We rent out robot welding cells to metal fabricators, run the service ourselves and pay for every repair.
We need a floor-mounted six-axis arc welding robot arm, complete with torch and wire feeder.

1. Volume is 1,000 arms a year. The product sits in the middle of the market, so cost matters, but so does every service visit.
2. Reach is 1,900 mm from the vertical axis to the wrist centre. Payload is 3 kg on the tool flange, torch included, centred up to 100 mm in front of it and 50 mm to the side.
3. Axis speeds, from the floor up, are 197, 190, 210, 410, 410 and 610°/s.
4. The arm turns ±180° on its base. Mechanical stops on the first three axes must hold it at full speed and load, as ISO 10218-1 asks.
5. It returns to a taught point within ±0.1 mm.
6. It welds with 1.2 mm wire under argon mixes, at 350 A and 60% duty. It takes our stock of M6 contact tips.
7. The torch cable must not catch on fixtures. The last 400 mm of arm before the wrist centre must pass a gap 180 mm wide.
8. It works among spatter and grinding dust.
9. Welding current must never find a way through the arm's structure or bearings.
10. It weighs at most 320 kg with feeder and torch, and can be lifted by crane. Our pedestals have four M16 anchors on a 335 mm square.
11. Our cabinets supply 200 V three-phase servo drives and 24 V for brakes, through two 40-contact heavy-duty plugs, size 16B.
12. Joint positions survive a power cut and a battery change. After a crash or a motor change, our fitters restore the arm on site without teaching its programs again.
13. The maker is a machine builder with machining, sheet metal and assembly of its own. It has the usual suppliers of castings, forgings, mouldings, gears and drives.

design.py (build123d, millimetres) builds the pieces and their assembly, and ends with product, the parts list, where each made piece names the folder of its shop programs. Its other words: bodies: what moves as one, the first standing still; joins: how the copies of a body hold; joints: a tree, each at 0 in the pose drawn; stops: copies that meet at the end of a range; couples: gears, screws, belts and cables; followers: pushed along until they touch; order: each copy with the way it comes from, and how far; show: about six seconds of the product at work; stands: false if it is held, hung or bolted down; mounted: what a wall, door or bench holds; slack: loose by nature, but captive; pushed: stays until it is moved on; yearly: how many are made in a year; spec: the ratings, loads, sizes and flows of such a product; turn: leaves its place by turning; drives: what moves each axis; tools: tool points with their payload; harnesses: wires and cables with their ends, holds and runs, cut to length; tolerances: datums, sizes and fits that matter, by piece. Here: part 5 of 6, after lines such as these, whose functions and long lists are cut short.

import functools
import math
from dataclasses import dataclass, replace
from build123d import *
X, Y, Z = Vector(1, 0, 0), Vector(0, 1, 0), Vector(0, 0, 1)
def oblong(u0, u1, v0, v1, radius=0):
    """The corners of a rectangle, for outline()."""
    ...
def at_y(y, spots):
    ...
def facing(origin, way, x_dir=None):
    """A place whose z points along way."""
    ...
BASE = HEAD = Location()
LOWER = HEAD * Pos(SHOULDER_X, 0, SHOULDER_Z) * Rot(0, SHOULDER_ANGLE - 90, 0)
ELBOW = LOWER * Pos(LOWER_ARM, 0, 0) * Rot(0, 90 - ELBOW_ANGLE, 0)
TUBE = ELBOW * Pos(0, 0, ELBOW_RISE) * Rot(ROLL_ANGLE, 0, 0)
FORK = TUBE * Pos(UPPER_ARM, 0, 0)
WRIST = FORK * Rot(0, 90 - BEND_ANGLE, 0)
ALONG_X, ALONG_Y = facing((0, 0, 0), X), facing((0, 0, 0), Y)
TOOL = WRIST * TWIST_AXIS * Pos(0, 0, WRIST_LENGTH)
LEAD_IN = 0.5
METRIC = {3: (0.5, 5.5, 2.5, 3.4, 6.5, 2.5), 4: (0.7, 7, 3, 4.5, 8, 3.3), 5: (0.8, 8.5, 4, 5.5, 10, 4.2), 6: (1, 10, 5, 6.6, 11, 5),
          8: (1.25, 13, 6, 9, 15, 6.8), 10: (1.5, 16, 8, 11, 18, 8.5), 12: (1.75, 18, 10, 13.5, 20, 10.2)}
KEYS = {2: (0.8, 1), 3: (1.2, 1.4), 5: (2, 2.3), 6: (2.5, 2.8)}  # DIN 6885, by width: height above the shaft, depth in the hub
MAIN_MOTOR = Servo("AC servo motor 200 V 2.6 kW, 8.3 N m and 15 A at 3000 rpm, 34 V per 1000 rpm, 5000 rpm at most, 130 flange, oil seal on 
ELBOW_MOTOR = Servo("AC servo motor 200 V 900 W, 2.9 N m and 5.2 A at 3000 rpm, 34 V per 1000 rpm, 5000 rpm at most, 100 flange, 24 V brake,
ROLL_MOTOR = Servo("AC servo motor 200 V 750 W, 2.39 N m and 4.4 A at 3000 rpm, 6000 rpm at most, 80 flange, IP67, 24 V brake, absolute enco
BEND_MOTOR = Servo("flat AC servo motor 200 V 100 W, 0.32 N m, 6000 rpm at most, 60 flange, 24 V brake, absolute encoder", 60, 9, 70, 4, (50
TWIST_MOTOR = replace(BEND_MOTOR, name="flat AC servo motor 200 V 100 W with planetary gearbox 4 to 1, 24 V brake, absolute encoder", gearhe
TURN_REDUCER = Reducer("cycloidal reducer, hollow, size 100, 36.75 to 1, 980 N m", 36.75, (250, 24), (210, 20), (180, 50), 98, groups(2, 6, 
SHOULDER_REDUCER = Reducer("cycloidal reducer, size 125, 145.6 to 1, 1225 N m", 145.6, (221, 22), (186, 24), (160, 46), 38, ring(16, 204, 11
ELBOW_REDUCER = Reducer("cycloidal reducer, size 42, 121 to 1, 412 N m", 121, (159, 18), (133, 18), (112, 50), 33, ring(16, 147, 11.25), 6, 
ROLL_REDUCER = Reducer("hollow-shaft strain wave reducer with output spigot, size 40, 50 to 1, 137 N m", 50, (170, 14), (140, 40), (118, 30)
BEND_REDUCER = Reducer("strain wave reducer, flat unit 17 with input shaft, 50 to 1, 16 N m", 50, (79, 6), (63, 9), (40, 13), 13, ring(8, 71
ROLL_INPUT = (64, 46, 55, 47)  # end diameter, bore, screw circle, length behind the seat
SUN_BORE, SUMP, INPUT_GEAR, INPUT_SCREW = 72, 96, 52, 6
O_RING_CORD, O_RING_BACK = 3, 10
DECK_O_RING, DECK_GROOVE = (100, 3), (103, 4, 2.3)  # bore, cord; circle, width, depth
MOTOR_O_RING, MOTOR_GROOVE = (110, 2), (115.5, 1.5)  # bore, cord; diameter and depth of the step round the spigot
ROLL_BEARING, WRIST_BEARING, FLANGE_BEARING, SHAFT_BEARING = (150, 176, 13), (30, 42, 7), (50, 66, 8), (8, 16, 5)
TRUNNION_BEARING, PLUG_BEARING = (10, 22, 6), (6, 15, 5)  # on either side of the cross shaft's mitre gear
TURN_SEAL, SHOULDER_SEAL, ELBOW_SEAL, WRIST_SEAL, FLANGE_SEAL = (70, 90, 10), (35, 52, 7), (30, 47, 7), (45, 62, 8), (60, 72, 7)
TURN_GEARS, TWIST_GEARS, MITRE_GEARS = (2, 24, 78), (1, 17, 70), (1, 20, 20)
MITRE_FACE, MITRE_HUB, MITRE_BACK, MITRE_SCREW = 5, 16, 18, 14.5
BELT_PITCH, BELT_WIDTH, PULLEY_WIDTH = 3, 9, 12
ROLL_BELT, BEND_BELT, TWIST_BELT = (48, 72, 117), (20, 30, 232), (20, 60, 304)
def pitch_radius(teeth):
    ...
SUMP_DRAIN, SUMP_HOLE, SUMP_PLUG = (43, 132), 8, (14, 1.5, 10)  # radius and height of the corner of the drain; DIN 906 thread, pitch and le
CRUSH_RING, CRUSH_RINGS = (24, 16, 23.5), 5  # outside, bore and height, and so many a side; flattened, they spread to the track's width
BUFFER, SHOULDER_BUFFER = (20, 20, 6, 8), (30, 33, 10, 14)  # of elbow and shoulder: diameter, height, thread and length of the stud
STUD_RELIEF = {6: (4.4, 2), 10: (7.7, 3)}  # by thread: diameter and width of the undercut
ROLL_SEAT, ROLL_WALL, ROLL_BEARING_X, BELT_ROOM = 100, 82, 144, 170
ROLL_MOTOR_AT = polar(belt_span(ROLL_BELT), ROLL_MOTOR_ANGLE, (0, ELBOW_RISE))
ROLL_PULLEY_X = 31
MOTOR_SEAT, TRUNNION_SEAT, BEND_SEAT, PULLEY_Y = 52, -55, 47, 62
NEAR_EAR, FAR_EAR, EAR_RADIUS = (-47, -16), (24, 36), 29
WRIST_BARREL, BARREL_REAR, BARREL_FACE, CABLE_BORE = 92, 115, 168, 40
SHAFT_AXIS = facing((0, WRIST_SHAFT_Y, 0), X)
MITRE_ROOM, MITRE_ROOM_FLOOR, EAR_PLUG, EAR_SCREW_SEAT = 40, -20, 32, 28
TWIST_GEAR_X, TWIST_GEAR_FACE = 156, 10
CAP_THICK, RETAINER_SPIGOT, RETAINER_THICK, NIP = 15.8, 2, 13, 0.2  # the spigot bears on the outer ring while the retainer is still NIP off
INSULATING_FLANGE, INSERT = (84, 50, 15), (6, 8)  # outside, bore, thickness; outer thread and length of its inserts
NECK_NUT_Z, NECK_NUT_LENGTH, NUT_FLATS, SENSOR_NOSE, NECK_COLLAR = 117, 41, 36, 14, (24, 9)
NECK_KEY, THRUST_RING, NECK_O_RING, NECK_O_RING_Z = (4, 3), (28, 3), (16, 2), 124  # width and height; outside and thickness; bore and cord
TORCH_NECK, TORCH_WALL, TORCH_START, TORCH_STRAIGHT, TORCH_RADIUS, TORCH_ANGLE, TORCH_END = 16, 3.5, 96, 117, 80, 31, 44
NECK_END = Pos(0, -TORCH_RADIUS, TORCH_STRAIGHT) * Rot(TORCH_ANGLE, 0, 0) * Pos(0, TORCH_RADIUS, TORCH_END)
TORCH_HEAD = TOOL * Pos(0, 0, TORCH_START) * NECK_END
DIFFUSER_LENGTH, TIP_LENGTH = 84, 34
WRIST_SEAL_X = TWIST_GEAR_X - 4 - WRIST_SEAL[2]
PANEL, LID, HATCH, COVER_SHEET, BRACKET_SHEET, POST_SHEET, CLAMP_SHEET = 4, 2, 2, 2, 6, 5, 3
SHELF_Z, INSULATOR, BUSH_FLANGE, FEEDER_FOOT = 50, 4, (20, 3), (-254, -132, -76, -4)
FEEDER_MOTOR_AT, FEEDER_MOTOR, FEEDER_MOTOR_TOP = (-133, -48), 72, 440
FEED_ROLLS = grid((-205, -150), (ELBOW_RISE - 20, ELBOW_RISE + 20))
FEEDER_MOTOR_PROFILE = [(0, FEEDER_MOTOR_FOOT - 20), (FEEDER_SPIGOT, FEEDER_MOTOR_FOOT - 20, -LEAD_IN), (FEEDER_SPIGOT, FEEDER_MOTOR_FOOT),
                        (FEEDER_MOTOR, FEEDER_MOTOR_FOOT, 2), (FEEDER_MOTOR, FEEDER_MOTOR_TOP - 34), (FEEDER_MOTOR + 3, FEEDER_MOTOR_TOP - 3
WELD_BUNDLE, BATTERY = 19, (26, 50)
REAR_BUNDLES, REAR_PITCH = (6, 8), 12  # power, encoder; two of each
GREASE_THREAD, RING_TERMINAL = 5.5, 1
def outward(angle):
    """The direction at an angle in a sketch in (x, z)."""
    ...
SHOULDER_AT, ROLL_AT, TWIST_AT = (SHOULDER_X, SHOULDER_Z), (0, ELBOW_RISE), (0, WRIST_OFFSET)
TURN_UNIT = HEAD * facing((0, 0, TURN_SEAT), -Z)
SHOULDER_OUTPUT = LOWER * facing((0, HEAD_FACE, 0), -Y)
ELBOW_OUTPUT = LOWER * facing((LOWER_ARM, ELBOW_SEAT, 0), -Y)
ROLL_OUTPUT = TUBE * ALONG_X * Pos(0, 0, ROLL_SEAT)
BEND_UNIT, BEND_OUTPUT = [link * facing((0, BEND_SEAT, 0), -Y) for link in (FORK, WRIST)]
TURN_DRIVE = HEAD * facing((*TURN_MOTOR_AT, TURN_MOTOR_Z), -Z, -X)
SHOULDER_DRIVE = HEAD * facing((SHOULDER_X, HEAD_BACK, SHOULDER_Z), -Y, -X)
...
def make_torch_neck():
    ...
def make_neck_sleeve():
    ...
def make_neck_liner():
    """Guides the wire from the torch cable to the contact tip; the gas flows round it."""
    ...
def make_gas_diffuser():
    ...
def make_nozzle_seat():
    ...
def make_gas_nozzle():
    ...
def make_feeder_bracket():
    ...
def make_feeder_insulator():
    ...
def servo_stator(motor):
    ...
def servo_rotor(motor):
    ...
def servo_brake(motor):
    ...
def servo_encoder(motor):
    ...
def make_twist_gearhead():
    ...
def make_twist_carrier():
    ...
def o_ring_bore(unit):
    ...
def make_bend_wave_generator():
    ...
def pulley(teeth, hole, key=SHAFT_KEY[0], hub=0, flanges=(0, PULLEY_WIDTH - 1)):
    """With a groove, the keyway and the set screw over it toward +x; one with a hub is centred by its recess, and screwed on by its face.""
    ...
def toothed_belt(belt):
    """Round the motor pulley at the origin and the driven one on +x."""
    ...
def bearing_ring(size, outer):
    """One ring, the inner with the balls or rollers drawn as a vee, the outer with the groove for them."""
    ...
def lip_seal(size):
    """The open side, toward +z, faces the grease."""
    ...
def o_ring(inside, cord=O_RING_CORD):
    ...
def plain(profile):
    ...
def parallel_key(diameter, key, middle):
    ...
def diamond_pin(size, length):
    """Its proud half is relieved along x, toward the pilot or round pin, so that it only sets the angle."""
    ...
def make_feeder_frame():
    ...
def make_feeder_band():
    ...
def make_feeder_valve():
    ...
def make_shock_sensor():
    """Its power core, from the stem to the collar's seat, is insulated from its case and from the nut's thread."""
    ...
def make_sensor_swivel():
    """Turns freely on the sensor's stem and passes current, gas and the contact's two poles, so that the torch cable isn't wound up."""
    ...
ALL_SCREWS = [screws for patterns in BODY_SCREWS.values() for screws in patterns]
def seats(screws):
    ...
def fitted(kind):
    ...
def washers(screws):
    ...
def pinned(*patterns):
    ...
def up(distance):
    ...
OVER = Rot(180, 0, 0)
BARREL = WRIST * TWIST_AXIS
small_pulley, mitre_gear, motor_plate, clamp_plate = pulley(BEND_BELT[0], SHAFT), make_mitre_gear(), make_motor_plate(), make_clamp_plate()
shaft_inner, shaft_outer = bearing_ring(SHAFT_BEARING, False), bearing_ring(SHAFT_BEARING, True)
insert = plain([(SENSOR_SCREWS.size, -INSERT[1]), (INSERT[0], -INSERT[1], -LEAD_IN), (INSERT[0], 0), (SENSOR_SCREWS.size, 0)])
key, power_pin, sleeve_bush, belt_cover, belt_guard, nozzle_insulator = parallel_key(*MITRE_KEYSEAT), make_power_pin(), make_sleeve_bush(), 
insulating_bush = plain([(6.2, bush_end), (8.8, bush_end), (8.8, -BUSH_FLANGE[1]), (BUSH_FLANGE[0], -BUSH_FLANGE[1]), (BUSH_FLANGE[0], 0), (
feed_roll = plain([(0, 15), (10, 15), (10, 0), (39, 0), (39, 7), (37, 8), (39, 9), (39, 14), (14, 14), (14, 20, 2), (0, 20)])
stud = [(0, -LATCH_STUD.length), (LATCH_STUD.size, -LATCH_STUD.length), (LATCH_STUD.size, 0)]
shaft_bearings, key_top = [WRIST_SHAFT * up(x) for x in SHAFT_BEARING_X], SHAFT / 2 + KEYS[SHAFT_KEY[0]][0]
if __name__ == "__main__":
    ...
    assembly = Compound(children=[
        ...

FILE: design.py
        BEND_WHEEL * up(BEND_SEAT - PULLEY_Y) * OVER * make_bend_wave_generator(),  # Bend wave generator-1
        TWIST_DRIVE * make_twist_gearhead(),  # Twist gearhead-1
        TWIST_PINION * up(MOTOR_SEAT - PULLEY_Y) * make_twist_carrier(),  # Twist gearhead carrier-1
        TWIST_DRIVE * servo_stator(TWIST_MOTOR),  # Twist motor stator-1
        TWIST_DRIVE * servo_rotor(TWIST_MOTOR),  # Twist motor rotor-1
        TWIST_DRIVE * servo_brake(TWIST_MOTOR),  # Twist motor brake-1
        TWIST_DRIVE * servo_encoder(TWIST_MOTOR),  # Twist motor encoder-1
        TWIST_LOOP * toothed_belt(TWIST_BELT),  # Twist belt-1
        TWIST_WHEEL * pulley(TWIST_BELT[1], PULLEY_SEAT, PULLEY_KEY[0]),  # Twist pulley-1
        FORK * make_trunnion(),  # Trunnion-1
        CROSS_SHAFT * make_cross_shaft(),  # Cross shaft-1
        *[place * mitre_gear for place in (CROSS_SHAFT, WRIST_SHAFT)],  # Mitre gear
        *[shaft * key for shaft in (CROSS_SHAFT, WRIST_SHAFT)],  # Shaft key
        CROSS_SHAFT * parallel_key(*PULLEY_KEYSEAT),  # Pulley key-1
        CROSS_SHAFT * up(MITRE_BACK) * plain(oblong(SHAFT, MITRE_SHIM[0], 0, MITRE_SHIM[1])),  # Mitre shim-1
        WRIST_SHAFT * make_mitre_spacer(),  # Mitre spacer-1
        CROSS_SHAFT * up(CROSS_COLLAR) * bearing_ring(TRUNNION_BEARING, False),  # Trunnion bearing inner-1
        CROSS_SHAFT * up(CROSS_COLLAR) * bearing_ring(TRUNNION_BEARING, True),  # Trunnion bearing outer-1
        WRIST * ALONG_Y * up(MITRE_ROOM_FLOOR) * bearing_ring(PLUG_BEARING, False),  # Plug bearing inner-1
        WRIST * ALONG_Y * up(MITRE_ROOM_FLOOR) * bearing_ring(PLUG_BEARING, True),  # Plug bearing outer-1
        *[place * shaft_inner for place in shaft_bearings],  # Shaft bearing inner
        *[place * shaft_outer for place in shaft_bearings],  # Shaft bearing outer
        FORK * ALONG_Y * up(NEAR_EAR[0]) * bearing_ring(WRIST_BEARING, False),  # Wrist bearing inner-1
        FORK * ALONG_Y * up(NEAR_EAR[0]) * bearing_ring(WRIST_BEARING, True),  # Wrist bearing outer-1
        WRIST * make_wrist_body(),  # Wrist body-1
        WRIST * ALONG_Y * up(MITRE_ROOM_FLOOR) * make_bearing_plug(),  # Bearing plug-1
        WRIST_SHAFT * make_wrist_shaft(),  # Wrist shaft-1
        WRIST * SHAFT_AXIS * up(TWIST_GEAR_X) * Rot(0, 0, MESH_ANGLE) * make_twist_pinion(),  # Twist pinion-1
        BARREL * up(TWIST_GEAR_X) * Rot(0, 0, MESH_ANGLE + 180 / TWIST_GEARS[2]) * make_twist_wheel(),  # Twist wheel-1
        BARREL * up(BARREL_REAR - 2) * make_cable_guide(),  # Cable guide-1
        BARREL * up(WRIST_SEAL_X) * lip_seal(WRIST_SEAL),  # Wrist seal-1
        CAP_PLACE * make_wrist_cap(),  # Wrist cap-1
        CAP_PLACE * Pos(*ECCENTRIC_AT) * Rot(0, 0, MESH_ANGLE + 90) * make_eccentric_bush(),  # Eccentric bush-1
        BARREL * up(FLANGE_BEARING_X) * bearing_ring(FLANGE_BEARING, True),  # Flange bearing outer-1
        BARREL * up(FLANGE_BEARING_X) * bearing_ring(FLANGE_BEARING, False),  # Flange bearing inner-1
        BARREL * up(RETAINER_X) * make_bearing_retainer(),  # Bearing retainer-1
        BARREL * up(RETAINER_X + RETAINER_THICK) * OVER * lip_seal(FLANGE_SEAL),  # Flange seal-1
        TOOL * make_tool_flange(),  # Tool flange-1
        TOOL * make_torch_mount(),  # Torch mount-1
        TOOL * make_insulating_flange(),  # Insulating flange-1
        *[seat * insert for seat in seats(INSERTS)],  # Threaded insert
        TOOL * make_shock_sensor(),  # Shock sensor-1
        TOOL * make_sensor_swivel(),  # Sensor swivel-1
        *[place * power_pin for place in POWER_PINS_AT],  # Power pin
        TOOL * up(NECK_O_RING_Z) * o_ring(*NECK_O_RING),  # Neck O-ring-1
        TOOL * up(NECK_NUT_Z + NUT_FLOOR - THRUST_RING[1]) * make_thrust_ring(),  # Thrust ring-1
        TOOL * up(TORCH_START) * make_neck_sleeve(),  # Neck sleeve-1
        TOOL * up(NECK_NUT_Z) * make_neck_nut(),  # Neck nut-1
        TOOL * up(NECK_NUT_Z + SENSOR_NOSE) * make_neck_collar(),  # Neck collar-1
        TOOL * up(TORCH_START) * make_torch_neck(),  # Torch neck-1
        TOOL * up(TORCH_START) * make_neck_liner(),  # Neck liner-1
        TORCH_HEAD * make_gas_diffuser(),  # Gas diffuser-1
        *[TORCH_HEAD * end * nozzle_insulator for end in (up(0), up(COLLAR_Z) * OVER)],  # Nozzle insulator
        TORCH_HEAD * make_nozzle_seat(),  # Nozzle seat-1
        TORCH_HEAD * up(NOZZLE_Z) * make_gas_nozzle(),  # Gas nozzle-1
        TORCH_HEAD * up(DIFFUSER_LENGTH) * plain([(1.3, -TIP_SHANK, -1), (6, -TIP_SHANK, -LEAD_IN), (6, 0), (8, 0), (8, TIP_LENGTH - 10), (5, TIP_LENGTH), (1.3, TIP_LENGTH)]),  # Contact tip-1
        ELBOW * up(SHELF_Z - BRACKET_SHEET) * make_feeder_bracket(),  # Feeder bracket-1
        ELBOW * up(SHELF_Z) * make_feeder_insulator(),  # Feeder insulator-1
        *[seat * insulating_bush for seat in seats(FEEDER_SCREWS)],  # Insulating bush
        ELBOW * make_feeder_frame(),  # Feeder frame-1
        ELBOW * make_feeder_band(),  # Feeder band-1
        ELBOW * make_feeder_valve(),  # Feeder valve-1
        ELBOW * Pos(*FEEDER_MOTOR_AT) * plain(FEEDER_MOTOR_PROFILE),  # Feeder motor-1
        *[ELBOW * facing(spot, Y) * feed_roll for spot in at_y(-8, FEED_ROLLS)],  # Feed roll
        seats(PRESSURE_STUD)[0] * plain([*stud, (12, 0), (12, 10), (18, 12), (18, 46), (22, 50), (22, 70, 3), (0, 70)]),  # Pressure knob-1
        seats(LATCH_STUD)[0] * plain([*stud, (10, 0), (10, 18), (18, 20), (18, 32, 3), (0, 32)]),  # Latch knob-1
        *fitted("M3x8"),  # Screw M3x8
        *fitted("M3x12"),  # Screw M3x12
        *fitted("M3x30"),  # Screw M3x30
        *fitted("M4x6"),  # Screw M4x6
        *fitted("M4x8"),  # Screw M4x8
        *fitted("M4x10"),  # Screw M4x10
        *fitted("M4x10 painted"),  # Screw M4x10 painted
        *fitted("M4x12"),  # Screw M4x12
        *fitted("M4x16"),  # Screw M4x16
        *fitted("M4x16 painted"),  # Screw M4x16 painted
        *fitted("M4x30"),  # Screw M4x30
        *fitted("M4x35"),  # Screw M4x35
        *fitted("M5x8"),  # Screw M5x8
        *fitted("M5x10"),  # Screw M5x10
        *fitted("M5x12"),  # Screw M5x12
        *fitted("M5x14"),  # Screw M5x14
        *fitted("M5x16"),  # Screw M5x16
        *fitted("M5x20"),  # Screw M5x20
        *fitted("M5x45"),  # Screw M5x45
        *fitted("M5x55 painted"),  # Screw M5x55 painted
        *fitted("M6x16"),  # Screw M6x16
        *fitted("M6x20"),  # Screw M6x20
        *fitted("M6x25"),  # Screw M6x25
        *fitted("M6x30"),  # Screw M6x30
        *fitted("M6x60"),  # Screw M6x60
        *fitted("M8x25"),  # Screw M8x25
        *fitted("M8x30"),  # Screw M8x30
        *fitted("M8x45 painted"),  # Screw M8x45 painted
        *fitted("M10x30 painted"),  # Screw M10x30 painted
        *fitted("M10x40"),  # Screw M10x40
        *fitted("M12x50"),  # Screw M12x50
        *washers(INSULATOR_SCREWS),  # Washer M4
        *washers(ROLL_MOTOR_SCREWS),  # Washer M5
        *washers(FEEDER_SCREWS),  # Washer M6
        *washers(ELBOW_OUTPUT_SCREWS),  # Washer M8
        *washers(SHOULDER_OUTPUT_SCREWS),  # Washer M10
        *pinned(CAP_DOWEL, NOSE_DOWEL, FLANGE_DOWEL, MOUNT_DOWEL, SENSOR_DOWEL),  # Dowel 4
        *pinned(FORK_DOWEL),  # Dowel 8
        CAP_DOWELS.places[1] * Rot(0, 0, CAP_DOWEL_ANGLE) * diamond_pin(CAP_DOWELS.size, CAP_DOWELS.length),  # Diamond pin 4-1
        *[dowel.places[0] * diamond_pin(dowel.size, dowel.length) for dowel in (SHOULDER_DOWEL, ELBOW_DOWEL)],  # Diamond pin 8
    ])


# ---------------------------------------------------------------- product
def point(place, *at):
    return list((place * Pos(*at)).position)


def heading(place, *way):
    return list((Vector(point(place, *way)) - place.position).normalized())


def names(*patterns):
    """The copies of screw patterns."""
    copies = []
    for screws in patterns:
        first = sum(len(other.spots) for other in ALL_SCREWS[:ALL_SCREWS.index(screws)] if other.kind == screws.kind)
        copies += [f"Screw {screws.kind}-{first + k + 1}" for k in range(len(screws.spots))]
    return copies


def copies(listing):
    """Copies from a list of names; one without a number is the first."""
    return [name if name.startswith("@") or name.rpartition("-")[2].isdigit() else name + "-1" for name in listing.split(", ")]


def thread(size, start, end, male=False, pitch=None):
    return {"male": male, "d": size, "pitch": pitch or METRIC[size][0], "from": list(start), "to": list(end)}


def threads(place, *patterns):
    """The tapped holes of screw patterns, in the coordinates of the piece at place."""
    return [thread(s.size, point(place.inverse() * s.link, *spot), point(place.inverse() * s.link, *(spot - s.way * s.thread_depth))) for s in patterns for spot in s.spots]


def stud_thread(root=Vector(), way=Z):
    return [thread(LATCH_STUD.size, root, root - way * LATCH_STUD.length, True)]


def made(material, finish, listing, **more):
    return {name: {"folder": name.lower().replace(" ", "_"), "material": material, "finish": finish, **more} for name in listing.split(", ")}


def bought(name, material, finish, grams, tapped=None):
    return {"bought": name, "material": material, "finish": finish, "grams": grams, **({"threads": tapped} if tapped else {})}


def servo_pieces(title, motor):
    flange = None if motor.large or motor.gearhead else threads(BEND_DRIVE, BEND_MOTOR_SCREWS)
    shaft_end = [thread(INPUT_SCREW, Z * motor.shaft[1], Z * (motor.shaft[1] - 14))] if motor.large else None
    parts = (("stator", "steel", "black paint", flange), ("rotor", "steel", "bright steel", shaft_end), ("brake", "steel", ZINC if motor is MAIN_MOTOR else "black paint", None),
             ("encoder", "aluminium", "aluminium" if motor in (MAIN_MOTOR, ELBOW_MOTOR) else "dark grey paint", None))
    return {f"{title} motor {part}": bought(motor.name, material, finish, grams, tapped) for (part, material, finish, tapped), grams in zip(parts, motor.grams)}


def servo(title, number=1, parts="stator brake encoder"):
    return ", ".join(f"{title} motor {part}-{number}" for part in parts.split())


def bearing_pieces(title, name, grams):
    return {f"{title} {side}": bought(name, "bearing steel", "ground steel", grams / 2) for side in ("inner", "outer")}


def seal_piece(size, grams):
    return bought("rotary shaft seal {} x {} x {}, type A, nbr".format(*size), "rubber NBR", "black rubber", grams)


def pulley_piece(teeth, hole, grams, key=SHAFT_KEY[0], flanges="flanged", material="aluminium", finish="aluminium"):
    tapped = [thread(3, (hole / 2 + KEYS[key][1], 0, PULLEY_WIDTH / 2), (pitch_radius(teeth) - 1.5, 0, PULLEY_WIDTH / 2))] if key else None
    return bought(f"{flanges} toothed pulley 3M, {teeth} teeth, 9 mm belt, bore {hole}" + (" with keyway" if key else f", hub recessed {ROLL_INPUT[0]} H7"), material, finish, grams, tapped)


def belt_piece(belt):
    return bought(f"timing belt round-tooth 3 mm, 9 wide, endless, {belt[2] * BELT_PITCH} long, {belt[2]} teeth", "rubber", "black rubber", round(belt[2] * 0.07))


def hinge(name, on, moves, place, travel=None):
    return {"name": name, "type": "hinge", "on": on, "moves": moves, "at": list(place.position), "axis": heading(place, *Z), **({"range": travel} if travel else {})}


def geared(follows, drive, between, ratio=None, **more):
    return {"follows": follows, "drive": drive, "between": copies(between), **({"ratio": ratio} if ratio else {}), **more}


def put(listing, place=None, way=Z, travel=60):
    return {"put": copies(listing), **({"from": heading(place, *way), "travel": travel} if place else {})}


def led_in(listing, place, *moves):
    return {"put": copies(listing), "path": [list(Vector(point(place, *move)) - place.position) for move in moves]}


def numbered(name, count):
    return ", ".join(f"{name}-{k + 1}" for k in range(count))


def screw_in(*patterns, reach=130):
    steps = []
    for screws in patterns:
        if screws.washer:
            steps.append(put(numbered(f"Washer M{screws.size}", len(screws.spots)), screws.link, screws.way, reach))
        steps.append({"put": names(screws), "from": heading(screws.link, *screws.way), "travel": screws.length + reach})
    return steps


def turn_in(name, *holes, first=1):
    """Fittings with a thread of their own, one to a hole."""
    return [put(f"{name}-{first + k}", hole.link, hole.way, 30) for k, hole in enumerate(holes)]


def group(name, *steps):
    return {"group": name, "steps": list(steps)}


def belt_on(name):
    return {"put": copies(name), "in_place": "wound"}  # endless: it is slipped over the pulleys' flanges while the motor is loose in its slots


def belt_drive(name, motor, plate, wheel, grub, screws, pinion):
    return group(name, put(motor), put(plate, pinion), *screw_in(screws), put(wheel, pinion), put(grub, pinion, X))


WHOLE = "stator rotor brake encoder"
BLUE, ZINC, STEEL, BLACK = "#1f74f0 paint", "zinc steel", "bright steel", "black plastic"
FEEDER = "four-roll wire feeder for robots, 24 V 90 W, with gas valve and an M5 socket for the shock sensor"
SHOCK_SENSOR = "torch shock sensor with insulated power core, keyed neck seat and rotary power connection, normally closed contact on an M5 socket, 350 A"

PIECES = {
    **made("cast iron", BLUE, "Base"),
    **made("cast iron EN-GJS-500-7", BLUE, "Turning head"),  # nodular, so that a crash into the shoulder's stops doesn't snap its neck
    **made("aluminium A356", BLUE, "Lower arm, Elbow housing, Elbow hood, Arm tube, Fork, Near cheek cover, Far cheek cover, Wrist body"),  # solution treated and aged to T6 before they are machined
    **made("aluminium 6061-T6", BLUE, "Wrist cap, Bearing retainer, Roll retainer"),
    **made("aluminium 6061-T6", "aluminium", "Roll shaft, Roll sleeve, Torch mount, Bearing plug, Shoulder seal ring, Elbow seal ring"),
    **made("aluminium 6061-T6", "black paint", "Neck nut", threads=[thread(NUT_THREAD[0], Z * 0, Z * NUT_THREAD[2], pitch=NUT_THREAD[1])]),
    **made("case-hardening steel 16MnCr5", STEEL, "Turn pinion, Turn wheel, Twist pinion, Twist wheel"),
    **made("alloy steel 42CrMo4", STEEL, "Cross shaft, Wrist shaft"),
    **made("steel C45", "blackened steel", "Cable tube, Trunnion, Tool flange, Stop slider, Eccentric bush, Mitre spacer"),
    **made("steel DC01", ZINC, "Tie bar, Clamp plate, Belt guard, Belt cover"),
    **made("steel DC01", BLUE, "Box lid, Cable cover, Elbow hatch, Tube hatch"),
    **made("mild steel S235", ZINC, "Connector panel, Cable post, Rear plate, Motor plate, Roll motor plate, Stop keeper"),
    **made("mild steel S235", "#9aa090 paint", "Feeder bracket"),
    **made("acetal (POM)", BLACK, "Cable comb, Cable guide, Feeder insulator, Tube liner, Conduit gland, Conduit outlet"),
    **made("phenolic laminate", "#23261f plastic", "Insulating flange, Thrust ring, Nozzle insulator"),  # the glass cloth grade
    **made("copper", "copper", "Torch neck", threads=[thread(NECK_THREAD[0], point(NECK_END, 0, 0, 0), point(NECK_END, 0, 0, -NECK_THREAD[1] - RUN_OUT), pitch=FINE_PITCH)]),
    **made("brass C360", "brass", "Neck collar"),
    **made("brass C360", "brass", "Gas diffuser", threads=[thread(NECK_THREAD[0], Z * -DIFFUSER_RELIEF[1], Z * -NECK_THREAD[1], True, FINE_PITCH)]),
    **made("brass C360", "brass", "Nozzle seat", threads=[thread(NOZZLE_THREAD[0], Z * (NOZZLE_Z + RUN_OUT - 1), Z * SEAT_END, True, FINE_PITCH)]),
    **made("copper", "chrome", "Gas nozzle", threads=[thread(NOZZLE_THREAD[0], Z * RUN_OUT, Z * NOZZLE_TAPPED, pitch=FINE_PITCH)]),
    **made("rubber NBR", "black rubber", "Cheek gasket"),
    **made("FR4", "green plastic", "Battery board"),
    **made("aluminium 6063-T6", BLUE, "Shoulder buffer", threads=[thread(SHOULDER_BUFFER[2], Z * -STUD_RELIEF[SHOULDER_BUFFER[2]][1], Z * -SHOULDER_BUFFER[3], True)]),
    **made("mild steel S235", ZINC, "Crush ring"),  # seamless tube, normalised, so that it flattens without a crack
    **made("aluminium 6063-T6", BLUE, "Stop buffer", threads=[thread(BUFFER[2], Z * -STUD_RELIEF[BUFFER[2]][1], Z * -BUFFER[3], True)]),
    **servo_pieces("Main", MAIN_MOTOR), **servo_pieces("Elbow", ELBOW_MOTOR), **servo_pieces("Roll", ROLL_MOTOR), **servo_pieces("Bend", BEND_MOTOR), **servo_pieces("Twist", TWIST_MOTOR),
    "Twist gearhead": bought(TWIST_MOTOR.name, "aluminium", "aluminium", 170, threads(TWIST_DRIVE, TWIST_MOTOR_SCREWS)),
    "Twist gearhead carrier": bought(TWIST_MOTOR.name, "steel", STEEL, 120),
    "Turn reducer case": bought(TURN_REDUCER.name, "alloy steel", "grey steel", 7200),
    "Turn reducer carrier": bought(TURN_REDUCER.name, "alloy steel", STEEL, 10200, threads(TURN_UNIT, TURN_OUTPUT_SCREWS)),
    "Turn reducer sun": bought(TURN_REDUCER.name, "alloy steel", STEEL, 2100, threads(TURN_UNIT, TURN_WHEEL_SCREWS)),
    "Shoulder reducer case": bought(SHOULDER_REDUCER.name, "alloy steel", "grey steel", 4700),

    "Shoulder reducer carrier": bought(SHOULDER_REDUCER.name, "alloy steel", STEEL, 9200, threads(SHOULDER_OUTPUT, SHOULDER_OUTPUT_SCREWS)),
    "Shoulder input gear": bought(SHOULDER_REDUCER.name, "alloy steel", STEEL, 430),
    "Elbow reducer case": bought(ELBOW_REDUCER.name, "alloy steel", "grey steel", 2300),
    "Elbow reducer carrier": bought(ELBOW_REDUCER.name, "alloy steel", STEEL, 4000, threads(ELBOW_OUTPUT, ELBOW_OUTPUT_SCREWS)),
    "Elbow input gear": bought(ELBOW_REDUCER.name, "alloy steel", STEEL, 290),
    "Roll reducer case": bought(ROLL_REDUCER.name, "alloy steel", "grey steel", 3900),
    "Roll reducer output": bought(ROLL_REDUCER.name, "bearing steel", STEEL, 2500, threads(ROLL_OUTPUT, ROLL_OUTPUT_SCREWS)),
    "Roll wave generator": bought(ROLL_REDUCER.name, "alloy steel", STEEL, 1000, threads(ROLL_WHEEL * up(ROLL_SEAT - ROLL_PULLEY_X), ROLL_PULLEY_SCREWS)),
    "Bend reducer case": bought(BEND_REDUCER.name, "alloy steel", "grey steel", 360),
    "Bend reducer output": bought(BEND_REDUCER.name, "bearing steel", STEEL, 140, threads(BEND_OUTPUT, BEND_OUTPUT_SCREWS)),
    "Bend wave generator": bought(BEND_REDUCER.name, "alloy steel", STEEL, 60),
    "Roll pulley": pulley_piece(ROLL_BELT[1], ROLL_INPUT[1], 135, None, "single-flanged"), "Roll motor pulley": pulley_piece(ROLL_BELT[0], ROLL_MOTOR.shaft[0], 40, ROLL_MOTOR.key, "single-flanged"),
    "Wrist motor pulley": pulley_piece(BEND_BELT[0], SHAFT, 7), "Bend pulley": pulley_piece(BEND_BELT[1], SHAFT, 18),
    "Twist pulley": pulley_piece(TWIST_BELT[1], PULLEY_SEAT, 225, PULLEY_KEY[0], material="steel C45", finish="blackened steel"),
    "Roll belt": belt_piece(ROLL_BELT), "Bend belt": belt_piece(BEND_BELT), "Twist belt": belt_piece(TWIST_BELT),
    "Mitre gear": bought("hardened and ground mitre gear, module 1, 20 teeth, bore 8 with keyway", "alloy steel", STEEL, 13,
                         [thread(3, (SHAFT / 2 + KEYS[SHAFT_KEY[0]][1], 0, MITRE_SCREW), (MITRE_HUB / 2, 0, MITRE_SCREW))]),
    "Shaft key": bought("round-ended shaft key 2 x 2 x 10, DIN 6885", "steel C45", STEEL, 0.3),
    "Pulley key": bought("round-ended shaft key 3 x 3 x 10, DIN 6885", "steel C45", STEEL, 0.7),
    "Mitre shim": bought("shim ring 8 x 14 x 0.5, steel, DIN 988", "steel", STEEL, 0.4),  # chosen at assembly, from the backlash that is read at the twist pulley
    **bearing_pieces("Trunnion bearing", "ball bearing 6900-2RS, 10 x 22 x 6", 10),
    **bearing_pieces("Plug bearing", "ball bearing 696-2RS, 6 x 15 x 5", 4),
    **bearing_pieces("Roll bearing", "thin section ball bearing 150 x 176 x 13, sealed", 450),
    **bearing_pieces("Wrist bearing", "ball bearing 6806-2RS, 30 x 42 x 7", 26),
    **bearing_pieces("Flange bearing", "crossed roller bearing 50 x 66 x 8", 80),
    **bearing_pieces("Shaft bearing", "ball bearing 688-2RS, 8 x 16 x 5", 4),
    "Turn seal": seal_piece(TURN_SEAL, 55), "Shoulder seal": seal_piece(SHOULDER_SEAL, 18), "Elbow seal": seal_piece(ELBOW_SEAL, 16),
    "Wrist seal": seal_piece(WRIST_SEAL, 25), "Flange seal": seal_piece(FLANGE_SEAL, 19),
    **{f"{joint} O-ring": {"bought": f"ORING {o_ring_bore(unit)}x{O_RING_CORD}"} for joint, unit in (("Turn", TURN_REDUCER), ("Shoulder", SHOULDER_REDUCER), ("Elbow", ELBOW_REDUCER))},
    "Deck O-ring": {"bought": "ORING {}x{}".format(*DECK_O_RING)}, "Motor O-ring": {"bought": "ORING {}x{}".format(*MOTOR_O_RING)},
    "Sealing washer": bought("soft copper washer 6 x 10 x 1", "copper", "copper", 0.4),
    "Neck O-ring": {"bought": "ORING {}x{}".format(*NECK_O_RING)},
    "Core plug": bought("cup core plug 40, DIN 443", "steel", BLUE, 22),
    "Sump plug": bought("taper screw plug DIN906 M14x1.5, steel, hexagon socket 7", "steel", BLUE, 10, [thread(SUMP_PLUG[0], Z * 0, Z * -SUMP_PLUG[2], True, SUMP_PLUG[1])]),
    "Bay grommet": {**bought("push-in silicone grommet, bore 24, for a 32 hole in an 8 wall", "silicone", "black rubber", 8), "flexible": True},
    "Sleeve bush": bought("push-on insulating end bushing for 44 mm tube, nylon", "PA6", BLACK, 4),
    "Grease nipple": bought("grease nipple M6, straight", "steel", ZINC, 3, [thread(6, (0, 0, 0), (0, 0, -GREASE_THREAD), True)]),
    "Drain plug": bought("hexagon screw plug M6", "steel", ZINC, 2, [thread(6, (0, 0, 0), (0, 0, -GREASE_THREAD), True)]),
    "Turn buffer": bought("polyurethane buffer slug 30 x 24, bore 12, 95 Shore A", "polyurethane", "black rubber", 17),
    "Trunk clamp": bought("conduit clamp 34.5, polyamide, split", "PA6", BLACK, 40),
    "Conduit clamp": bought("twin conduit clamp 2 x 24, polyamide, split", "PA6", BLACK, 40),
    "Rear gland": bought("split cable gland insert 32, 2 x 6 and 2 x 8", "rubber NBR", "black rubber", 7),
    "Cable clip": bought(f"P-clip {WELD_BUNDLE} mm, rubber-lined steel, M5", "steel", ZINC, 13),
    "Battery clip": bought("P-clip 26 mm, rubber-lined steel, M5", "steel", ZINC, 16),
    "Battery": bought("primary lithium thionyl chloride cell ER26500, 3.6 V, with leads", "steel", "purple plastic", 55),
    "Controller socket": bought("heavy-duty bulkhead socket, size 16B, insert of 40 crimp contacts, 500 V 16 A", "aluminium", "grey paint", 260),
    "Welding socket": bought("flanged welding panel socket 70-95, insulated, 500 A", "brass", BLACK, 90),
    "Feeder socket": bought("flanged circular socket, 8 poles, 5 A", "brass", "nickel", 35),
    "Gas union": bought("flanged bulkhead push-in union for 6 mm hose", "brass", "nickel", 25),
    "Shock sensor": bought(SHOCK_SENSOR, "aluminium", "#23261f paint", 520, [thread(NUT_THREAD[0], Z * NECK_NUT_Z, Z * (NECK_NUT_Z + SENSOR_NOSE), True, NUT_THREAD[1])]),
    "Sensor swivel": bought(SHOCK_SENSOR, "brass", BLACK, 110, [thread(POWER_PIN[0], Z * SWIVEL[1], Z * (SWIVEL[1] + POWER_PIN[2] + 2), pitch=POWER_PIN[1])]),
    "Power pin": bought("power pin M12 x 1 of the torch cable, with face seal and insulating boot", "brass", BLACK, 70, [thread(POWER_PIN[0], Z * 0, Z * -POWER_PIN[2], True, POWER_PIN[1])]),
    "Threaded insert": bought("threaded insert M4 in M6, 8 long", "brass", "brass", 1, [thread(INSERT[0], Z * 0, Z * -INSERT[1], True), thread(SENSOR_SCREWS.size, Z * 0, Z * -INSERT[1])]),
    "Neck sleeve": {**bought("silicone-coated glass braid sleeving 16 x 1.5, cut to length", "silicone", "black rubber", 18), "flexible": True},
    "Contact tip": bought("contact tip M6 for 1.2 mm wire", "copper", "copper", 13, [thread(6, (0, 0, 0), (0, 0, -TIP_SHANK), True)]),
    "Neck liner": {**bought("steel spiral wire liner 4 x 2, cut to length", "spring steel", STEEL, 25), "flexible": True},
    "Feeder frame": bought(FEEDER, "aluminium", "#9aa090 paint", 3400, threads(ELBOW, FEEDER_SCREWS, *FEEDER_STUDS)
                           + [thread(POWER_PIN[0], *[point(ELBOW.inverse() * POWER_PINS_AT[0], 0, 0, z) for z in (0, -POWER_PIN[2] - 2)], pitch=POWER_PIN[1])]),
    "Feeder motor": bought(FEEDER, "steel", "black paint", 2900), "Feeder band": bought(FEEDER, "PA6", BLACK, 60), "Feeder valve": bought(FEEDER, "brass", BLACK, 500, stud_thread(VALVE_STUD.spots[0], X)),
    "Feed roll": bought(FEEDER, "steel", STEEL, 130), "Pressure knob": bought(FEEDER, "steel", BLACK, 60, stud_thread()), "Latch knob": bought(FEEDER, "steel", BLACK, 20, stud_thread()),
    "Insulating bush": bought("glass laminate insulating bush for M6, flange 20 x 3", "phenolic laminate", "#23261f plastic", 2),
    "Washer M4": {"bought": "ISO7089 M4"}, "Washer M5": {"bought": "ISO7089 M5"}, "Washer M6": bought("large or penny washer ISO7093 M6, 18 x 1.6, zinc steel", "steel", ZINC, 2.8),
    **{f"Washer M{size}": bought(f"hardened washer M{size}, 300 HV, ISO 7089", "steel", BLUE, grams) for size, grams in ((8, 1.8), (10, 3.6))},
    **{f"Dowel {dowels.size}": {"bought": f"ISO2338 {dowels.size}x{dowels.length}"} for dowels in (CAP_DOWELS, FORK_DOWEL)},
    **{f"Diamond pin {dowels.size}": bought(f"diamond locating pin {dowels.size} x {dowels.length}, hardened, shank ground to p6", "steel", STEEL, grams) for dowels, grams in ((CAP_DOWELS, 1), (SHOULDER_DOWEL, 5))},
    "Standoff": {"bought": "STANDOFF M3x8"}, "Nut M5": {"bought": "ISO4032 M5"}, "Set screw M3": {"bought": "ISO4026 M3x3"}, "Set screw M5": {"bought": "ISO4026 M5x6"},
    **{f"Screw {screws.kind}": {"bought": f"ISO4762 M{screws.size}x{screws.length}", **({"finish": BLUE} if screws.painted else {})} for screws in ALL_SCREWS},
}

BODIES = {
    "base": "Base",
    "stop slider": "Stop slider",
    "head": f"Turning head, Turn reducer case, Turn O-ring, Motor O-ring, Turn seal, {servo('Main')}, {servo('Main', 2)}, Grease nipple, Grease nipple-2, Drain plug, "
            "Cable post, Conduit gland, Cable clip, Shoulder reducer case, Shoulder O-ring, Shoulder seal ring, Shoulder seal",
    "turn sun": "Turn reducer sun, Turn wheel",
    "turn rotor": "Main motor rotor, Turn pinion, Set screw M5",
    "shoulder rotor": "Main motor rotor-2, Shoulder input gear, Sealing washer",
    "lower arm": "Lower arm, Shoulder buffer, Shoulder buffer-2, Shoulder reducer carrier, Elbow reducer carrier, Trunk clamp, Conduit clamp, Cable cover, Clamp plate, Clamp plate-2, Cable clip-2, Cable clip-3, "
                 + ", ".join(numbered(*row) for row in (("Core plug", 3), ("Diamond pin 8", 2), ("Washer M10", 15), ("Washer M8", 12))),
    "elbow": f"Elbow housing, Elbow reducer case, Elbow O-ring, Elbow seal ring, Elbow seal, {servo('Elbow')}, Elbow hood, Elbow hatch, Rear plate, Rear gland, Conduit outlet, Cable clip-4, Grease nipple-3, "
             f"Drain plug-2, Stop buffer, Stop buffer-2, Roll reducer case, Roll belt, {servo('Roll')}, Roll motor plate, Belt cover, Belt cover-2, Roll bearing outer, Roll retainer, Dowel 4-2, "
             f"Feeder bracket, Feeder insulator, Power pin, {numbered('Washer M5', 4)}, {numbered('Washer M6', 4)}, "
             "Insulating bush, Insulating bush-2, Insulating bush-3, Insulating bush-4, Feeder frame, Feeder band, Feeder valve, Feeder motor, Feed roll, Feed roll-2, Feed roll-3, Feed roll-4, Pressure knob, Latch knob",
    "elbow rotor": "Elbow motor rotor, Elbow input gear, Sealing washer-2",
    "roll input": "Roll wave generator, Roll pulley",
    "roll rotor": "Roll motor rotor, Roll motor pulley, Set screw M3",
    "upper arm": f"Arm tube, Roll reducer output, Roll bearing inner, Roll shaft, Roll sleeve, Tube hatch, Fork, Dowel 8, Belt guard, Cheek gasket, Cheek gasket-2, Near cheek cover, Far cheek cover, {servo('Bend')}, {servo('Twist')}, Twist gearhead, "
                 "Motor plate, Motor plate-2, Bend belt, Twist belt, Bend reducer case, Trunnion, Trunnion bearing outer, Wrist bearing inner, Belt guard-2, Bay grommet, Sleeve bush, Sleeve bush-2",
    "bend input": "Bend wave generator, Bend pulley, Set screw M3-3",
    "bend rotor": "Bend motor rotor, Wrist motor pulley, Set screw M3-2",
    "wrist": "Wrist body, Bend reducer output, Wrist bearing outer, Bearing plug, Plug bearing outer, Shaft bearing outer, Shaft bearing outer-2, Cable guide, Wrist seal, Wrist cap, Dowel 4, Diamond pin 4, Drain plug-3, "
             "Eccentric bush, Set screw M3-9, Flange bearing outer, Bearing retainer, Flange seal",
    "flange": f"Tool flange, Twist wheel, Flange bearing inner, Torch mount, Insulating flange, {numbered('Washer M4', 4)}, {numbered('Threaded insert', 4)}, Dowel 4-3, Dowel 4-4, Dowel 4-5, Shock sensor, Neck O-ring, "
              "Neck nut, Thrust ring, Neck collar, Torch neck, Neck sleeve, Neck liner, Set screw M3-8, Gas diffuser, Nozzle insulator, Nozzle insulator-2, Nozzle seat, Gas nozzle, Contact tip",
    "swivel": "Sensor swivel, Power pin-2",
    "wrist shaft": "Wrist shaft, Twist pinion, Mitre gear-2, Mitre spacer, Shaft key-2, Set screw M3-7, Shaft bearing inner, Shaft bearing inner-2",
    "cross shaft": "Cross shaft, Mitre gear, Mitre shim, Twist pulley, Shaft key, Pulley key, Set screw M3-5, Set screw M3-6, Trunnion bearing inner, Plug bearing inner",
    "twist carrier": "Twist gearhead carrier, Wrist motor pulley-2, Set screw M3-4",
    "twist rotor": "Twist motor rotor",
}

JOINS = {
    "press": ["Cable tube, Base", "Roll sleeve, Roll shaft", "Twist pinion, Wrist shaft", "Twist wheel, Tool flange", "Flange bearing inner, Tool flange", "Bearing plug, Wrist body",
              "Dowel 4, Wrist body", "Diamond pin 4, Wrist body", "Dowel 4-3, Tool flange", "Dowel 4-4, Torch mount", "Dowel 4-5, Insulating flange", "Dowel 8, Fork", "Dowel 4-2, Elbow housing",
              "Diamond pin 8, Shoulder reducer carrier", "Diamond pin 8-2, Elbow reducer carrier", "Tube liner, Cable tube", "Conduit gland, Turning head", "Shoulder seal ring, Turning head", "Elbow seal ring, Elbow housing",
              # What is sold oversize is drawn as it sits
              "Turn seal, Turning head", "Shoulder seal, Shoulder seal ring", "Elbow seal, Elbow seal ring", "Wrist seal, Wrist body", "Flange seal, Bearing retainer", "Rear gland, Elbow housing",
              *[f"Sleeve bush-{k}, Roll sleeve" for k in (1, 2)], *[f"Turn buffer-{k}, Base" for k in (1, 2)], *[f"Core plug-{k}, Lower arm" for k in (1, 2, 3)],
              # The feeder is sold whole, with its motor and band screwed on and its rolls keyed to their shafts
              "Feeder motor, Feeder frame", "Feeder band, Feeder frame", *[f"Feed roll-{k}, Feeder frame" for k in (1, 2, 3, 4)],
              *[f"Standoff-{k}, Box lid" for k in (1, 2, 3, 4)]],  # self-clinching: the sheet flows into a groove under the head
    # Anaerobic retaining compound, as a tight seat would preload these thin rings. Both rings are bonded, against their shoulders, on the two bearings that locate
    # the cross shaft and the wrist shaft and take the mitre gears' thrust. The others have one ring that floats, and there the joint comes apart.
    "glue": ["Roll bearing inner, Roll shaft", "Wrist bearing inner, Trunnion", "Trunnion bearing inner, Cross shaft", "Trunnion bearing outer, Trunnion", "Plug bearing outer, Bearing plug",
             "Shaft bearing inner, Wrist shaft", "Shaft bearing inner-2, Wrist shaft", "Shaft bearing outer-2, Eccentric bush",
             *[f"Nozzle insulator-{k}, {piece}" for k in (1, 2) for piece in ("Nozzle seat", "Gas diffuser")],  # heat-cured epoxy, good for 250 C, so that the seat doesn't turn with the nozzle
             "Thrust ring, Neck collar"],  # epoxy, so that the open ring stays on when a neck is changed
    "solder": ["Neck collar, Torch neck"],  # silver brazed by induction
    "snap": ["Cable guide, Wrist body", "Bay grommet, Fork"],
    "clamp": ["Battery, Battery clip"],
}

# Screws are of class 12.9; they and the set screws go in with medium thread locker, and grease fittings with sealant
ORDER = [
    put("Base"), put("Cable tube", BASE, Z, 80), put("Tie bar, Cable comb", BASE, -Z, 140), *screw_in(TIE_BAR_SCREWS, COMB_SCREWS),
    put("Sump plug", BASE, Y), *[put(f"Crush ring-{2 * k - 1}, Crush ring-{2 * k}", BASE) for k in range(CRUSH_RINGS, 0, -1)], put("Turn buffer, Turn buffer-2", BASE),
    put("Stop slider", BASE), put("Stop keeper", BASE), *screw_in(KEEPER_SCREWS),
    group("turn reducer", put("Turn reducer case, Turn reducer carrier, Turn reducer sun"), put("Turn O-ring", HEAD), put("Turn wheel", HEAD), *screw_in(TURN_WHEEL_SCREWS)),
    group("head", put("Turning head"), put("Conduit gland", HEAD, -Y), put("Turn seal", HEAD, -Z, 100), put("@turn reducer", HEAD, -Z, 100), *screw_in(TURN_CASE_SCREWS)),
    put("Deck O-ring", BASE, Z, 140), put("@head", HEAD, Z, 150), *screw_in(TURN_OUTPUT_SCREWS),
    group("turn motor", put(servo("Main", 1, WHOLE)), put("Turn pinion", TURN_DRIVE), put("Set screw M5", TURN_DRIVE, X)),
    put("Motor O-ring", HEAD), put("@turn motor", HEAD, Z, 100), *screw_in(TURN_MOTOR_SCREWS), *turn_in("Grease nipple", TURN_NIPPLE), put("Tube liner", HEAD, Z, 30),
    put("Shoulder seal ring", HEAD, -Y, 80), put("Shoulder seal", HEAD, Y),
    group("shoulder reducer", put("Shoulder reducer case, Shoulder reducer carrier"), put("Shoulder O-ring", HEAD, Y)),
    put("@shoulder reducer", HEAD, -Y), *screw_in(SHOULDER_CASE_SCREWS), *turn_in("Grease nipple", SHOULDER_NIPPLE, first=2), *turn_in("Drain plug", SHOULDER_DRAIN),
    group("shoulder motor", put(servo("Main", 2, WHOLE)), put("Shoulder input gear", SHOULDER_DRIVE), put("Sealing washer", SHOULDER_DRIVE), *screw_in(SHOULDER_GEAR_SCREW)),
    put("@shoulder motor", HEAD, Y, 140), *screw_in(SHOULDER_MOTOR_SCREWS),
    put("Cable post", HEAD), *screw_in(POST_SCREWS),
    group("lower arm", put("Lower arm"), put(numbered("Core plug", 3), LOWER, Y), *turn_in("Shoulder buffer", *SHOULDER_BUFFERS)),
    put("Diamond pin 8", HEAD, -Y), put("@lower arm", HEAD, -Y), *screw_in(SHOULDER_OUTPUT_SCREWS),
    group("elbow reducer", put("Elbow reducer case, Elbow reducer carrier"), put("Elbow O-ring", ELBOW, Y), put("Diamond pin 8-2", ELBOW, -Y)),
    group("elbow motor", put(servo("Elbow", 1, WHOLE)), put("Elbow input gear", ELBOW_DRIVE), put("Sealing washer-2", ELBOW_DRIVE), *screw_in(ELBOW_GEAR_SCREW)),
    group("roll shaft", put("Roll shaft"), put("Roll sleeve", TUBE, -X), put("Sleeve bush-2", TUBE, X), put("Roll bearing inner, Roll bearing outer", TUBE, -X, 170)),
    belt_drive("roll motor", servo("Roll", 1, WHOLE), "Roll motor plate", "Roll motor pulley", "Set screw M3", ROLL_MOTOR_SCREWS, ROLL_PINION),
    group("elbow", put("Elbow housing"), put("Dowel 4-2", ELBOW, X), *turn_in("Stop buffer", *ELBOW_BUFFERS), *screw_in(STOP_BOSS_SCREWS),
          put("Elbow seal ring", ELBOW, -Y, 120), put("Elbow seal", ELBOW, Y, 160), put("@elbow reducer", ELBOW, -Y), *screw_in(ELBOW_CASE_SCREWS),
          put("@elbow motor", ELBOW, Y, 250), *screw_in(ELBOW_MOTOR_SCREWS), *turn_in("Grease nipple", ELBOW_NIPPLE, first=3), *turn_in("Drain plug", ELBOW_DRAIN, first=2),
          put("Roll reducer case, Roll reducer output, Roll wave generator", ELBOW, X, 140), *screw_in(ROLL_CASE_SCREWS), put("Roll pulley", ELBOW, -X), *screw_in(ROLL_PULLEY_SCREWS),
          put("@roll shaft", ELBOW, X, 190), *screw_in(ROLL_OUTPUT_SCREWS), put("Rear plate", ELBOW, -X), *screw_in(REAR_PLATE_SCREWS),
          # The belt goes in by the rear plate's opening; its two pulleys have one flange each, on opposite sides.
          put("Roll belt", ELBOW, -X), put("@roll motor", ELBOW, -X),
          *[led_in(name, ELBOW, X * -30, (spot - Vector(spot.X, *ROLL_MOTOR_AT)) * 3) for name, spot in zip(names(ROLL_PLATE_SCREWS), ROLL_PLATE_SCREWS.spots)],
          put("Belt cover, Belt cover-2", ELBOW, -X), *screw_in(BELT_COVER_SCREWS), put("Sleeve bush", ELBOW, -X),
          put("Conduit outlet", ELBOW, -Y), *screw_in(HOOD_CLAMP_SCREW), put("Cable clip-4", FEEDER_CLIP), *screw_in(FEEDER_CLIP_SCREW)),
    put("@elbow", ELBOW, Y, 80), *screw_in(ELBOW_OUTPUT_SCREWS),
    group("wrist shaft", put("Wrist shaft"), put("Twist pinion", WRIST, X), put("Shaft bearing inner, Shaft bearing outer", WRIST, -X), put("Mitre spacer", WRIST, -X), put("Shaft key-2", WRIST_SHAFT, X)),
    group("cap", put("Wrist cap"), put("Eccentric bush", WRIST, -X), put("Shaft bearing inner-2, Shaft bearing outer-2", WRIST, -X)),
    group("plug", put("Bearing plug"), put("Plug bearing inner, Plug bearing outer", FORK, -Y)),
    group("flange", put("Tool flange"), put("Dowel 4-3", TOOL), put("Flange bearing inner, Flange bearing outer", WRIST, -X), put("@cap", WRIST, -X), put("Twist wheel", WRIST, -X)),
    group("cross shaft", put("Cross shaft"), put("Mitre shim", FORK, Y), put("Shaft key", CROSS_SHAFT, X), put("Mitre gear", FORK, Y), put("Set screw M3-6", CROSS_SHAFT, X),
          put("Trunnion bearing inner, Trunnion bearing outer", FORK, -Y), put("Pulley key", CROSS_SHAFT, X), put("Trunnion", FORK, -Y), put("Wrist bearing inner, Wrist bearing outer", FORK, Y)),
    group("wrist body", put("Wrist body"), led_in("Cable guide", WRIST, X * -14, Z * 80), put("Wrist seal, Dowel 4, Diamond pin 4", WRIST, X), *turn_in("Drain plug", TWIST_PORT, first=3)),
    belt_drive("bend motor", servo("Bend", 1, WHOLE), "Motor plate", "Wrist motor pulley", "Set screw M3-2", BEND_MOTOR_SCREWS, BEND_PINION),
    belt_drive("twist motor", servo("Twist", 1, WHOLE) + ", Twist gearhead, Twist gearhead carrier", "Motor plate-2", "Wrist motor pulley-2", "Set screw M3-4", TWIST_MOTOR_SCREWS, TWIST_PINION),
    group("tube", put("Arm tube"), put("Roll retainer", TUBE, X, 340)),
    group("upper arm", put("Fork"), put("Bay grommet", FORK, X), put("@wrist body", FORK, X, 150), put("Bend reducer case, Bend reducer output, Bend wave generator", FORK, Y), *screw_in(BEND_CASE_SCREWS, BEND_OUTPUT_SCREWS),
          put("@plug", FORK, -Y), put("Mitre gear-2", FORK, -Y), put("@wrist shaft", WRIST, X, 190), put("Set screw M3-7", WRIST_SHAFT, X),
          put("@flange", WRIST, X), put("Set screw M3-9", CAP_PLACE * ECCENTRIC_LOCK, X), put("Bearing retainer", WRIST, X), *screw_in(RETAINER_SCREWS), put("Flange seal", WRIST, X),
          put("@cross shaft", FORK, -Y), *screw_in(TRUNNION_SCREWS), put("Twist pulley", FORK, -Y), put("Set screw M3-5", TWIST_WHEEL, X), put("Bend pulley", FORK, Y), put("Set screw M3-3", BEND_WHEEL, X),
          put("@bend motor", FORK, Y, 110), belt_on("Bend belt"), *screw_in(BEND_PLATE_SCREWS),
          put("@twist motor", FORK, -Y, 130), belt_on("Twist belt"), *screw_in(TWIST_PLATE_SCREWS),
          put("Dowel 8", FORK, -X), put("@tube", FORK, -X), *screw_in(FORK_SCREWS, reach=310)),
    put("@upper arm", TUBE, X),  # the retainer is pushed up the tube while the flange is screwed on
    *[{**led_in(name, TUBE, X * 40, (spot - X * spot.X) * 3), "aside": {"Roll retainer-1": list(TUBE.x_axis.direction * 240)}} for name, spot in zip(names(TUBE_SCREWS), TUBE_SCREWS.spots)],
    *[led_in(name, ELBOW, X * 60, spot - Vector(spot.X, *ROLL_AT)) for name, spot in zip(names(ROLL_RETAINER_SCREWS), ROLL_RETAINER_SCREWS.spots)],
    group("panel", put("Connector panel"), put("Controller socket, Controller socket-2, Welding socket, Feeder socket, Gas union", PANEL_PLACE), *screw_in(SOCKET_SCREWS)),
    put("@panel", PANEL_PLACE), *screw_in(PANEL_SCREWS, BASE_EARTH, ARM_EARTH),
    put("Trunk clamp, Conduit clamp", HEAD, -Y), *screw_in(ARM_CLAMP_SCREWS),
    put("Rear gland", ELBOW, -X),
    group("lid", put("Box lid"), put("Standoff, Standoff-2, Standoff-3, Standoff-4", BASE), put("Battery board", BOARD_PLACE), *screw_in(BOARD_SCREWS),
          put("Battery clip", BATTERY_CLIP), put("Battery", BATTERY_CLIP, Y, 80), *screw_in(BATTERY_SCREW), put("Nut M5", BATTERY_CLIP)),
    put("@lid", BASE), *screw_in(LID_SCREWS, reach=50), put("Cable clip", POST_CLIP), *screw_in(POST_CLIP_SCREW),
    put("Torch mount", TOOL), *screw_in(MOUNT_SCREWS), put("Dowel 4-4", TOOL),

    group("insulating flange", put("Insulating flange"), put(numbered("Threaded insert", 4) + ", Dowel 4-5", TOOL)), put("@insulating flange", TOOL), *screw_in(INSULATOR_SCREWS),
    group("sensor", put("Shock sensor, Sensor swivel"), put("Power pin-2", TOOL, -Z), put("Neck O-ring", TOOL)), put("@sensor", TOOL, Z, 150), *screw_in(SENSOR_SCREWS),
    group("feeder", put("Feeder frame, Feeder band, Feeder valve, Feeder motor, Feed roll, Feed roll-2, Feed roll-3, Feed roll-4, Pressure knob, Latch knob"), put("Power pin", ELBOW, X)),
    put("Feeder bracket", ELBOW, -X), *screw_in(BRACKET_SCREWS, reach=180), put("Feeder insulator", ELBOW, -X, 160), put("@feeder", ELBOW, -X, 300),
    put(numbered("Insulating bush", 4), ELBOW, -Z, 100), *screw_in(FEEDER_SCREWS),
    group("diffuser", put("Nozzle seat"), put("Nozzle insulator", TORCH_HEAD, -Z), put("Nozzle insulator-2", TORCH_HEAD), put("Gas diffuser", TORCH_HEAD, Z, 80)),
    group("torch", put("Torch neck"), put("Neck nut", TOOL, -Z, 80), put("Neck collar", TOOL, -Z, 80),  # the nut is pushed up to the bend while the collar is brazed
          {**put("Thrust ring", TOOL, -X, 40), "aside": {"Neck nut-1": list(Vector(point(TOOL, 0, 0, NUT_FLOOR + 4)) - TOOL.position)}},
          {"put": ["Neck sleeve-1"], "in_place": "threaded"}, put("@diffuser", TORCH_HEAD)),
    put("@torch", TOOL, Z, 80), {"put": ["Neck liner-1"], "in_place": "threaded"}, put("Set screw M3-8", TORCH_HEAD, X), put("Contact tip", TORCH_HEAD), put("Gas nozzle", TORCH_HEAD, Z, 110),
    put("Cable cover", HEAD, -Y), put("Clamp plate, Clamp plate-2", HEAD, -Y), put("Cable clip-2, Cable clip-3", HEAD, -Y), *screw_in(CLAMP_PLATE_SCREWS, ARM_CLIP_SCREWS),
    put("Elbow hood", ELBOW, -Y), put("Elbow hatch", ELBOW, Y), put("Tube hatch", TUBE, -Z), put("Belt guard", FORK, -Y), put("Belt guard-2", FORK, Y), *screw_in(NEAR_GUARD_SCREWS, FAR_GUARD_SCREWS),
    put("Cheek gasket", FORK, -Y), put("Near cheek cover", FORK, -Y), put("Cheek gasket-2", FORK, Y), put("Far cheek cover", FORK, Y),
    *screw_in(HOOD_SCREWS, ELBOW_HATCH_SCREWS, TUBE_HATCH_SCREWS, NEAR_COVER_SCREWS, FAR_COVER_SCREWS),
]


# ---------------------------------------------------------------- wiring
def plug(on, by, place, at, out, **more):
    return {"on": on, "by": by, "at": point(place, *at), "out": heading(place, *out), **{word: heading(place, *value) if isinstance(value, Vector) else value for word, value in more.items()}}


def hold(place, at, along, **by):
    return {**by, "at": point(place, *at), "along": heading(place, *along)}


def lead(place, *points):
    return [point(place, *at) for at in points]


def covered(cover, *via):
    return {"via": list(via), "cover": cover}


# Axis: title, number, motor, place, way out of an angled plug, phase wire, rated amps
SERVOS = {"turn": ("Main", 1, MAIN_MOTOR, TURN_DRIVE, None, "2.5 mm2", 15), "shoulder": ("Main", 2, MAIN_MOTOR, SHOULDER_DRIVE, None, "2.5 mm2", 15),
          "elbow": ("Elbow", 1, ELBOW_MOTOR, ELBOW_DRIVE, None, "AWG20", 5.2), "roll": ("Roll", 1, ROLL_MOTOR, ROLL_CASE, -Y, "AWG20", 4.4),
          "bend": ("Bend", 1, BEND_MOTOR, BEND_DRIVE, Y, "AWG22", 0.9), "twist": ("Twist", 1, TWIST_MOTOR, TWIST_DRIVE, Y, "AWG22", 0.9)}
WRIST_AXES = ["bend", "twist"]  # their leads twist in the roll axis, and are harnesses of their own behind plug pairs under the elbow hatch
POWER_PINS = [("U", "red"), ("V", "white"), ("W", "blue"), ("PE", "green-yellow"), ("BRAKE+", "brown"), ("BRAKE-", "black")]
# Each screen's drain wire has a contact of its own in every plug, from the encoder's case to the frame ground of its driver.
ENCODER_PINS = [("+5V", "red"), ("0V", "black"), ("DATA+", "blue"), ("DATA-", "white"), ("SCREEN", "green")]
BATTERY_PINS = [("VBAT", "orange"), ("GND", "grey")]
SERVICES, WAYS = ("power", "encoder"), (len(POWER_PINS), len(ENCODER_PINS + BATTERY_PINS))  # the two plugs of each motor, and their pins
LEAD_PITCH = {"ferrule": 16, "lead": 1.8, "fitting": 6}
WELD_AMPS = 270  # 350 A at 60% duty heat a lead as so many without end
WELD_CORES = 6  # of 16 mm2 and 5.7 over their PTFE, loose in their sleeve so that they bear the turn axis's twist; at each end they are crimped into one 95 mm2 ferrule
FEEDER_PINS = [("FEED+", "red"), ("FEED-", "black"), ("TACHO A", "blue"), ("TACHO B", "white"), ("GAS+", "brown"), ("GAS-", "grey"), ("SHOCK A", "yellow"), ("SHOCK B", "green")]


def motor_plug(title, number, motor, place, angled, signal):
    mouth, out = motor.sockets[signal]
    if not motor.sealed:
        return plug(f"{title} motor encoder-{number}", f"CLIK-Mate {WAYS[signal]}" if signal else "Micro-Fit 2x3", place, mouth, out, row=X, exit=angled, keyed="by the length of its branch")
    kind = "M12 8" if signal else {"Main": "M23 6", "Elbow": "M17 6", "Roll": "M12 power 6"}[title]
    return plug(f"{title} motor {'encoder' if signal else 'brake'}-{number}", kind, place, mouth, out, keyed="by the coding of its insert", **({"exit": angled} if angled else {}))


def coupling(signal, out, mates):
    return plug("Elbow housing-1", f"{'Micro' if signal else 'Mini'}-Fit 2x{WAYS[signal]}", ELBOW, COUPLINGS[signal], out, row=X if signal else outward(-55), mates=mates)


def rear_hold(signal, upper):
    return hold(REAR_GLAND, ((signal - 0.5) * REAR_PITCH, (upper - 0.5) * REAR_PITCH, 6), Z, by="Rear gland-1")


def far_pins(signal):
    """Where the wires of the arm harness end: at their motor, or at the plug pair."""
    return lambda axis, pin: f"wrist {SERVICES[signal]}.{WAYS[signal] * WRIST_AXES.index(axis) + pin}" if axis in WRIST_AXES else f"{axis} {SERVICES[signal]}.{pin}"


def power_wires(axes, start, end):
    return [[net if net == "PE" else f"{axis} {net}", start(axis, pin + 1), end(axis, pin + 1), f"{SERVOS[axis][5] if pin < 4 else 'AWG22'} PTFE flex 600 V {colour}", SERVOS[axis][6] if pin < 3 else 0.4 * (pin > 3)]
            for axis in axes for pin, (net, colour) in enumerate(POWER_PINS)]


def encoder_cables(axes, start, end):
    return [{"kind": "4x0.2 screened twisted-pair robot cable with drain wire", "d": 4, "from": start(axis, 1).split(".")[0], "to": end(axis, 1).split(".")[0],
             "cores": [[f"{axis} {net}", *[at(axis, pin + 1).split(".")[1] for at in (start, end)], colour, 0.06] for pin, (net, colour) in enumerate(ENCODER_PINS)]} for axis in axes]


def battery_wires(axes, start, end):
    return [[net, start(axis, pin), end(axis, pin), f"AWG26 flex {colour}", 0.001] for axis in axes for pin, (net, colour) in enumerate(BATTERY_PINS, len(ENCODER_PINS) + 1)]


def row_of(end, width, skip=0):
    """The pins of a connector that gives each axis so many in turn."""
    return lambda axis, pin: f"{end}.{width * list(SERVOS).index(axis) + pin - skip}"


def branches(axes, signal):
    return [covered("sleeve", start.format(SERVICES[signal]), FREE_LENGTHS[axis][signal], *lead(place, *points[signal]), f"{axis} {SERVICES[signal]}")
            for axis, (start, place, *points) in BRANCHES.items() if axis in axes]
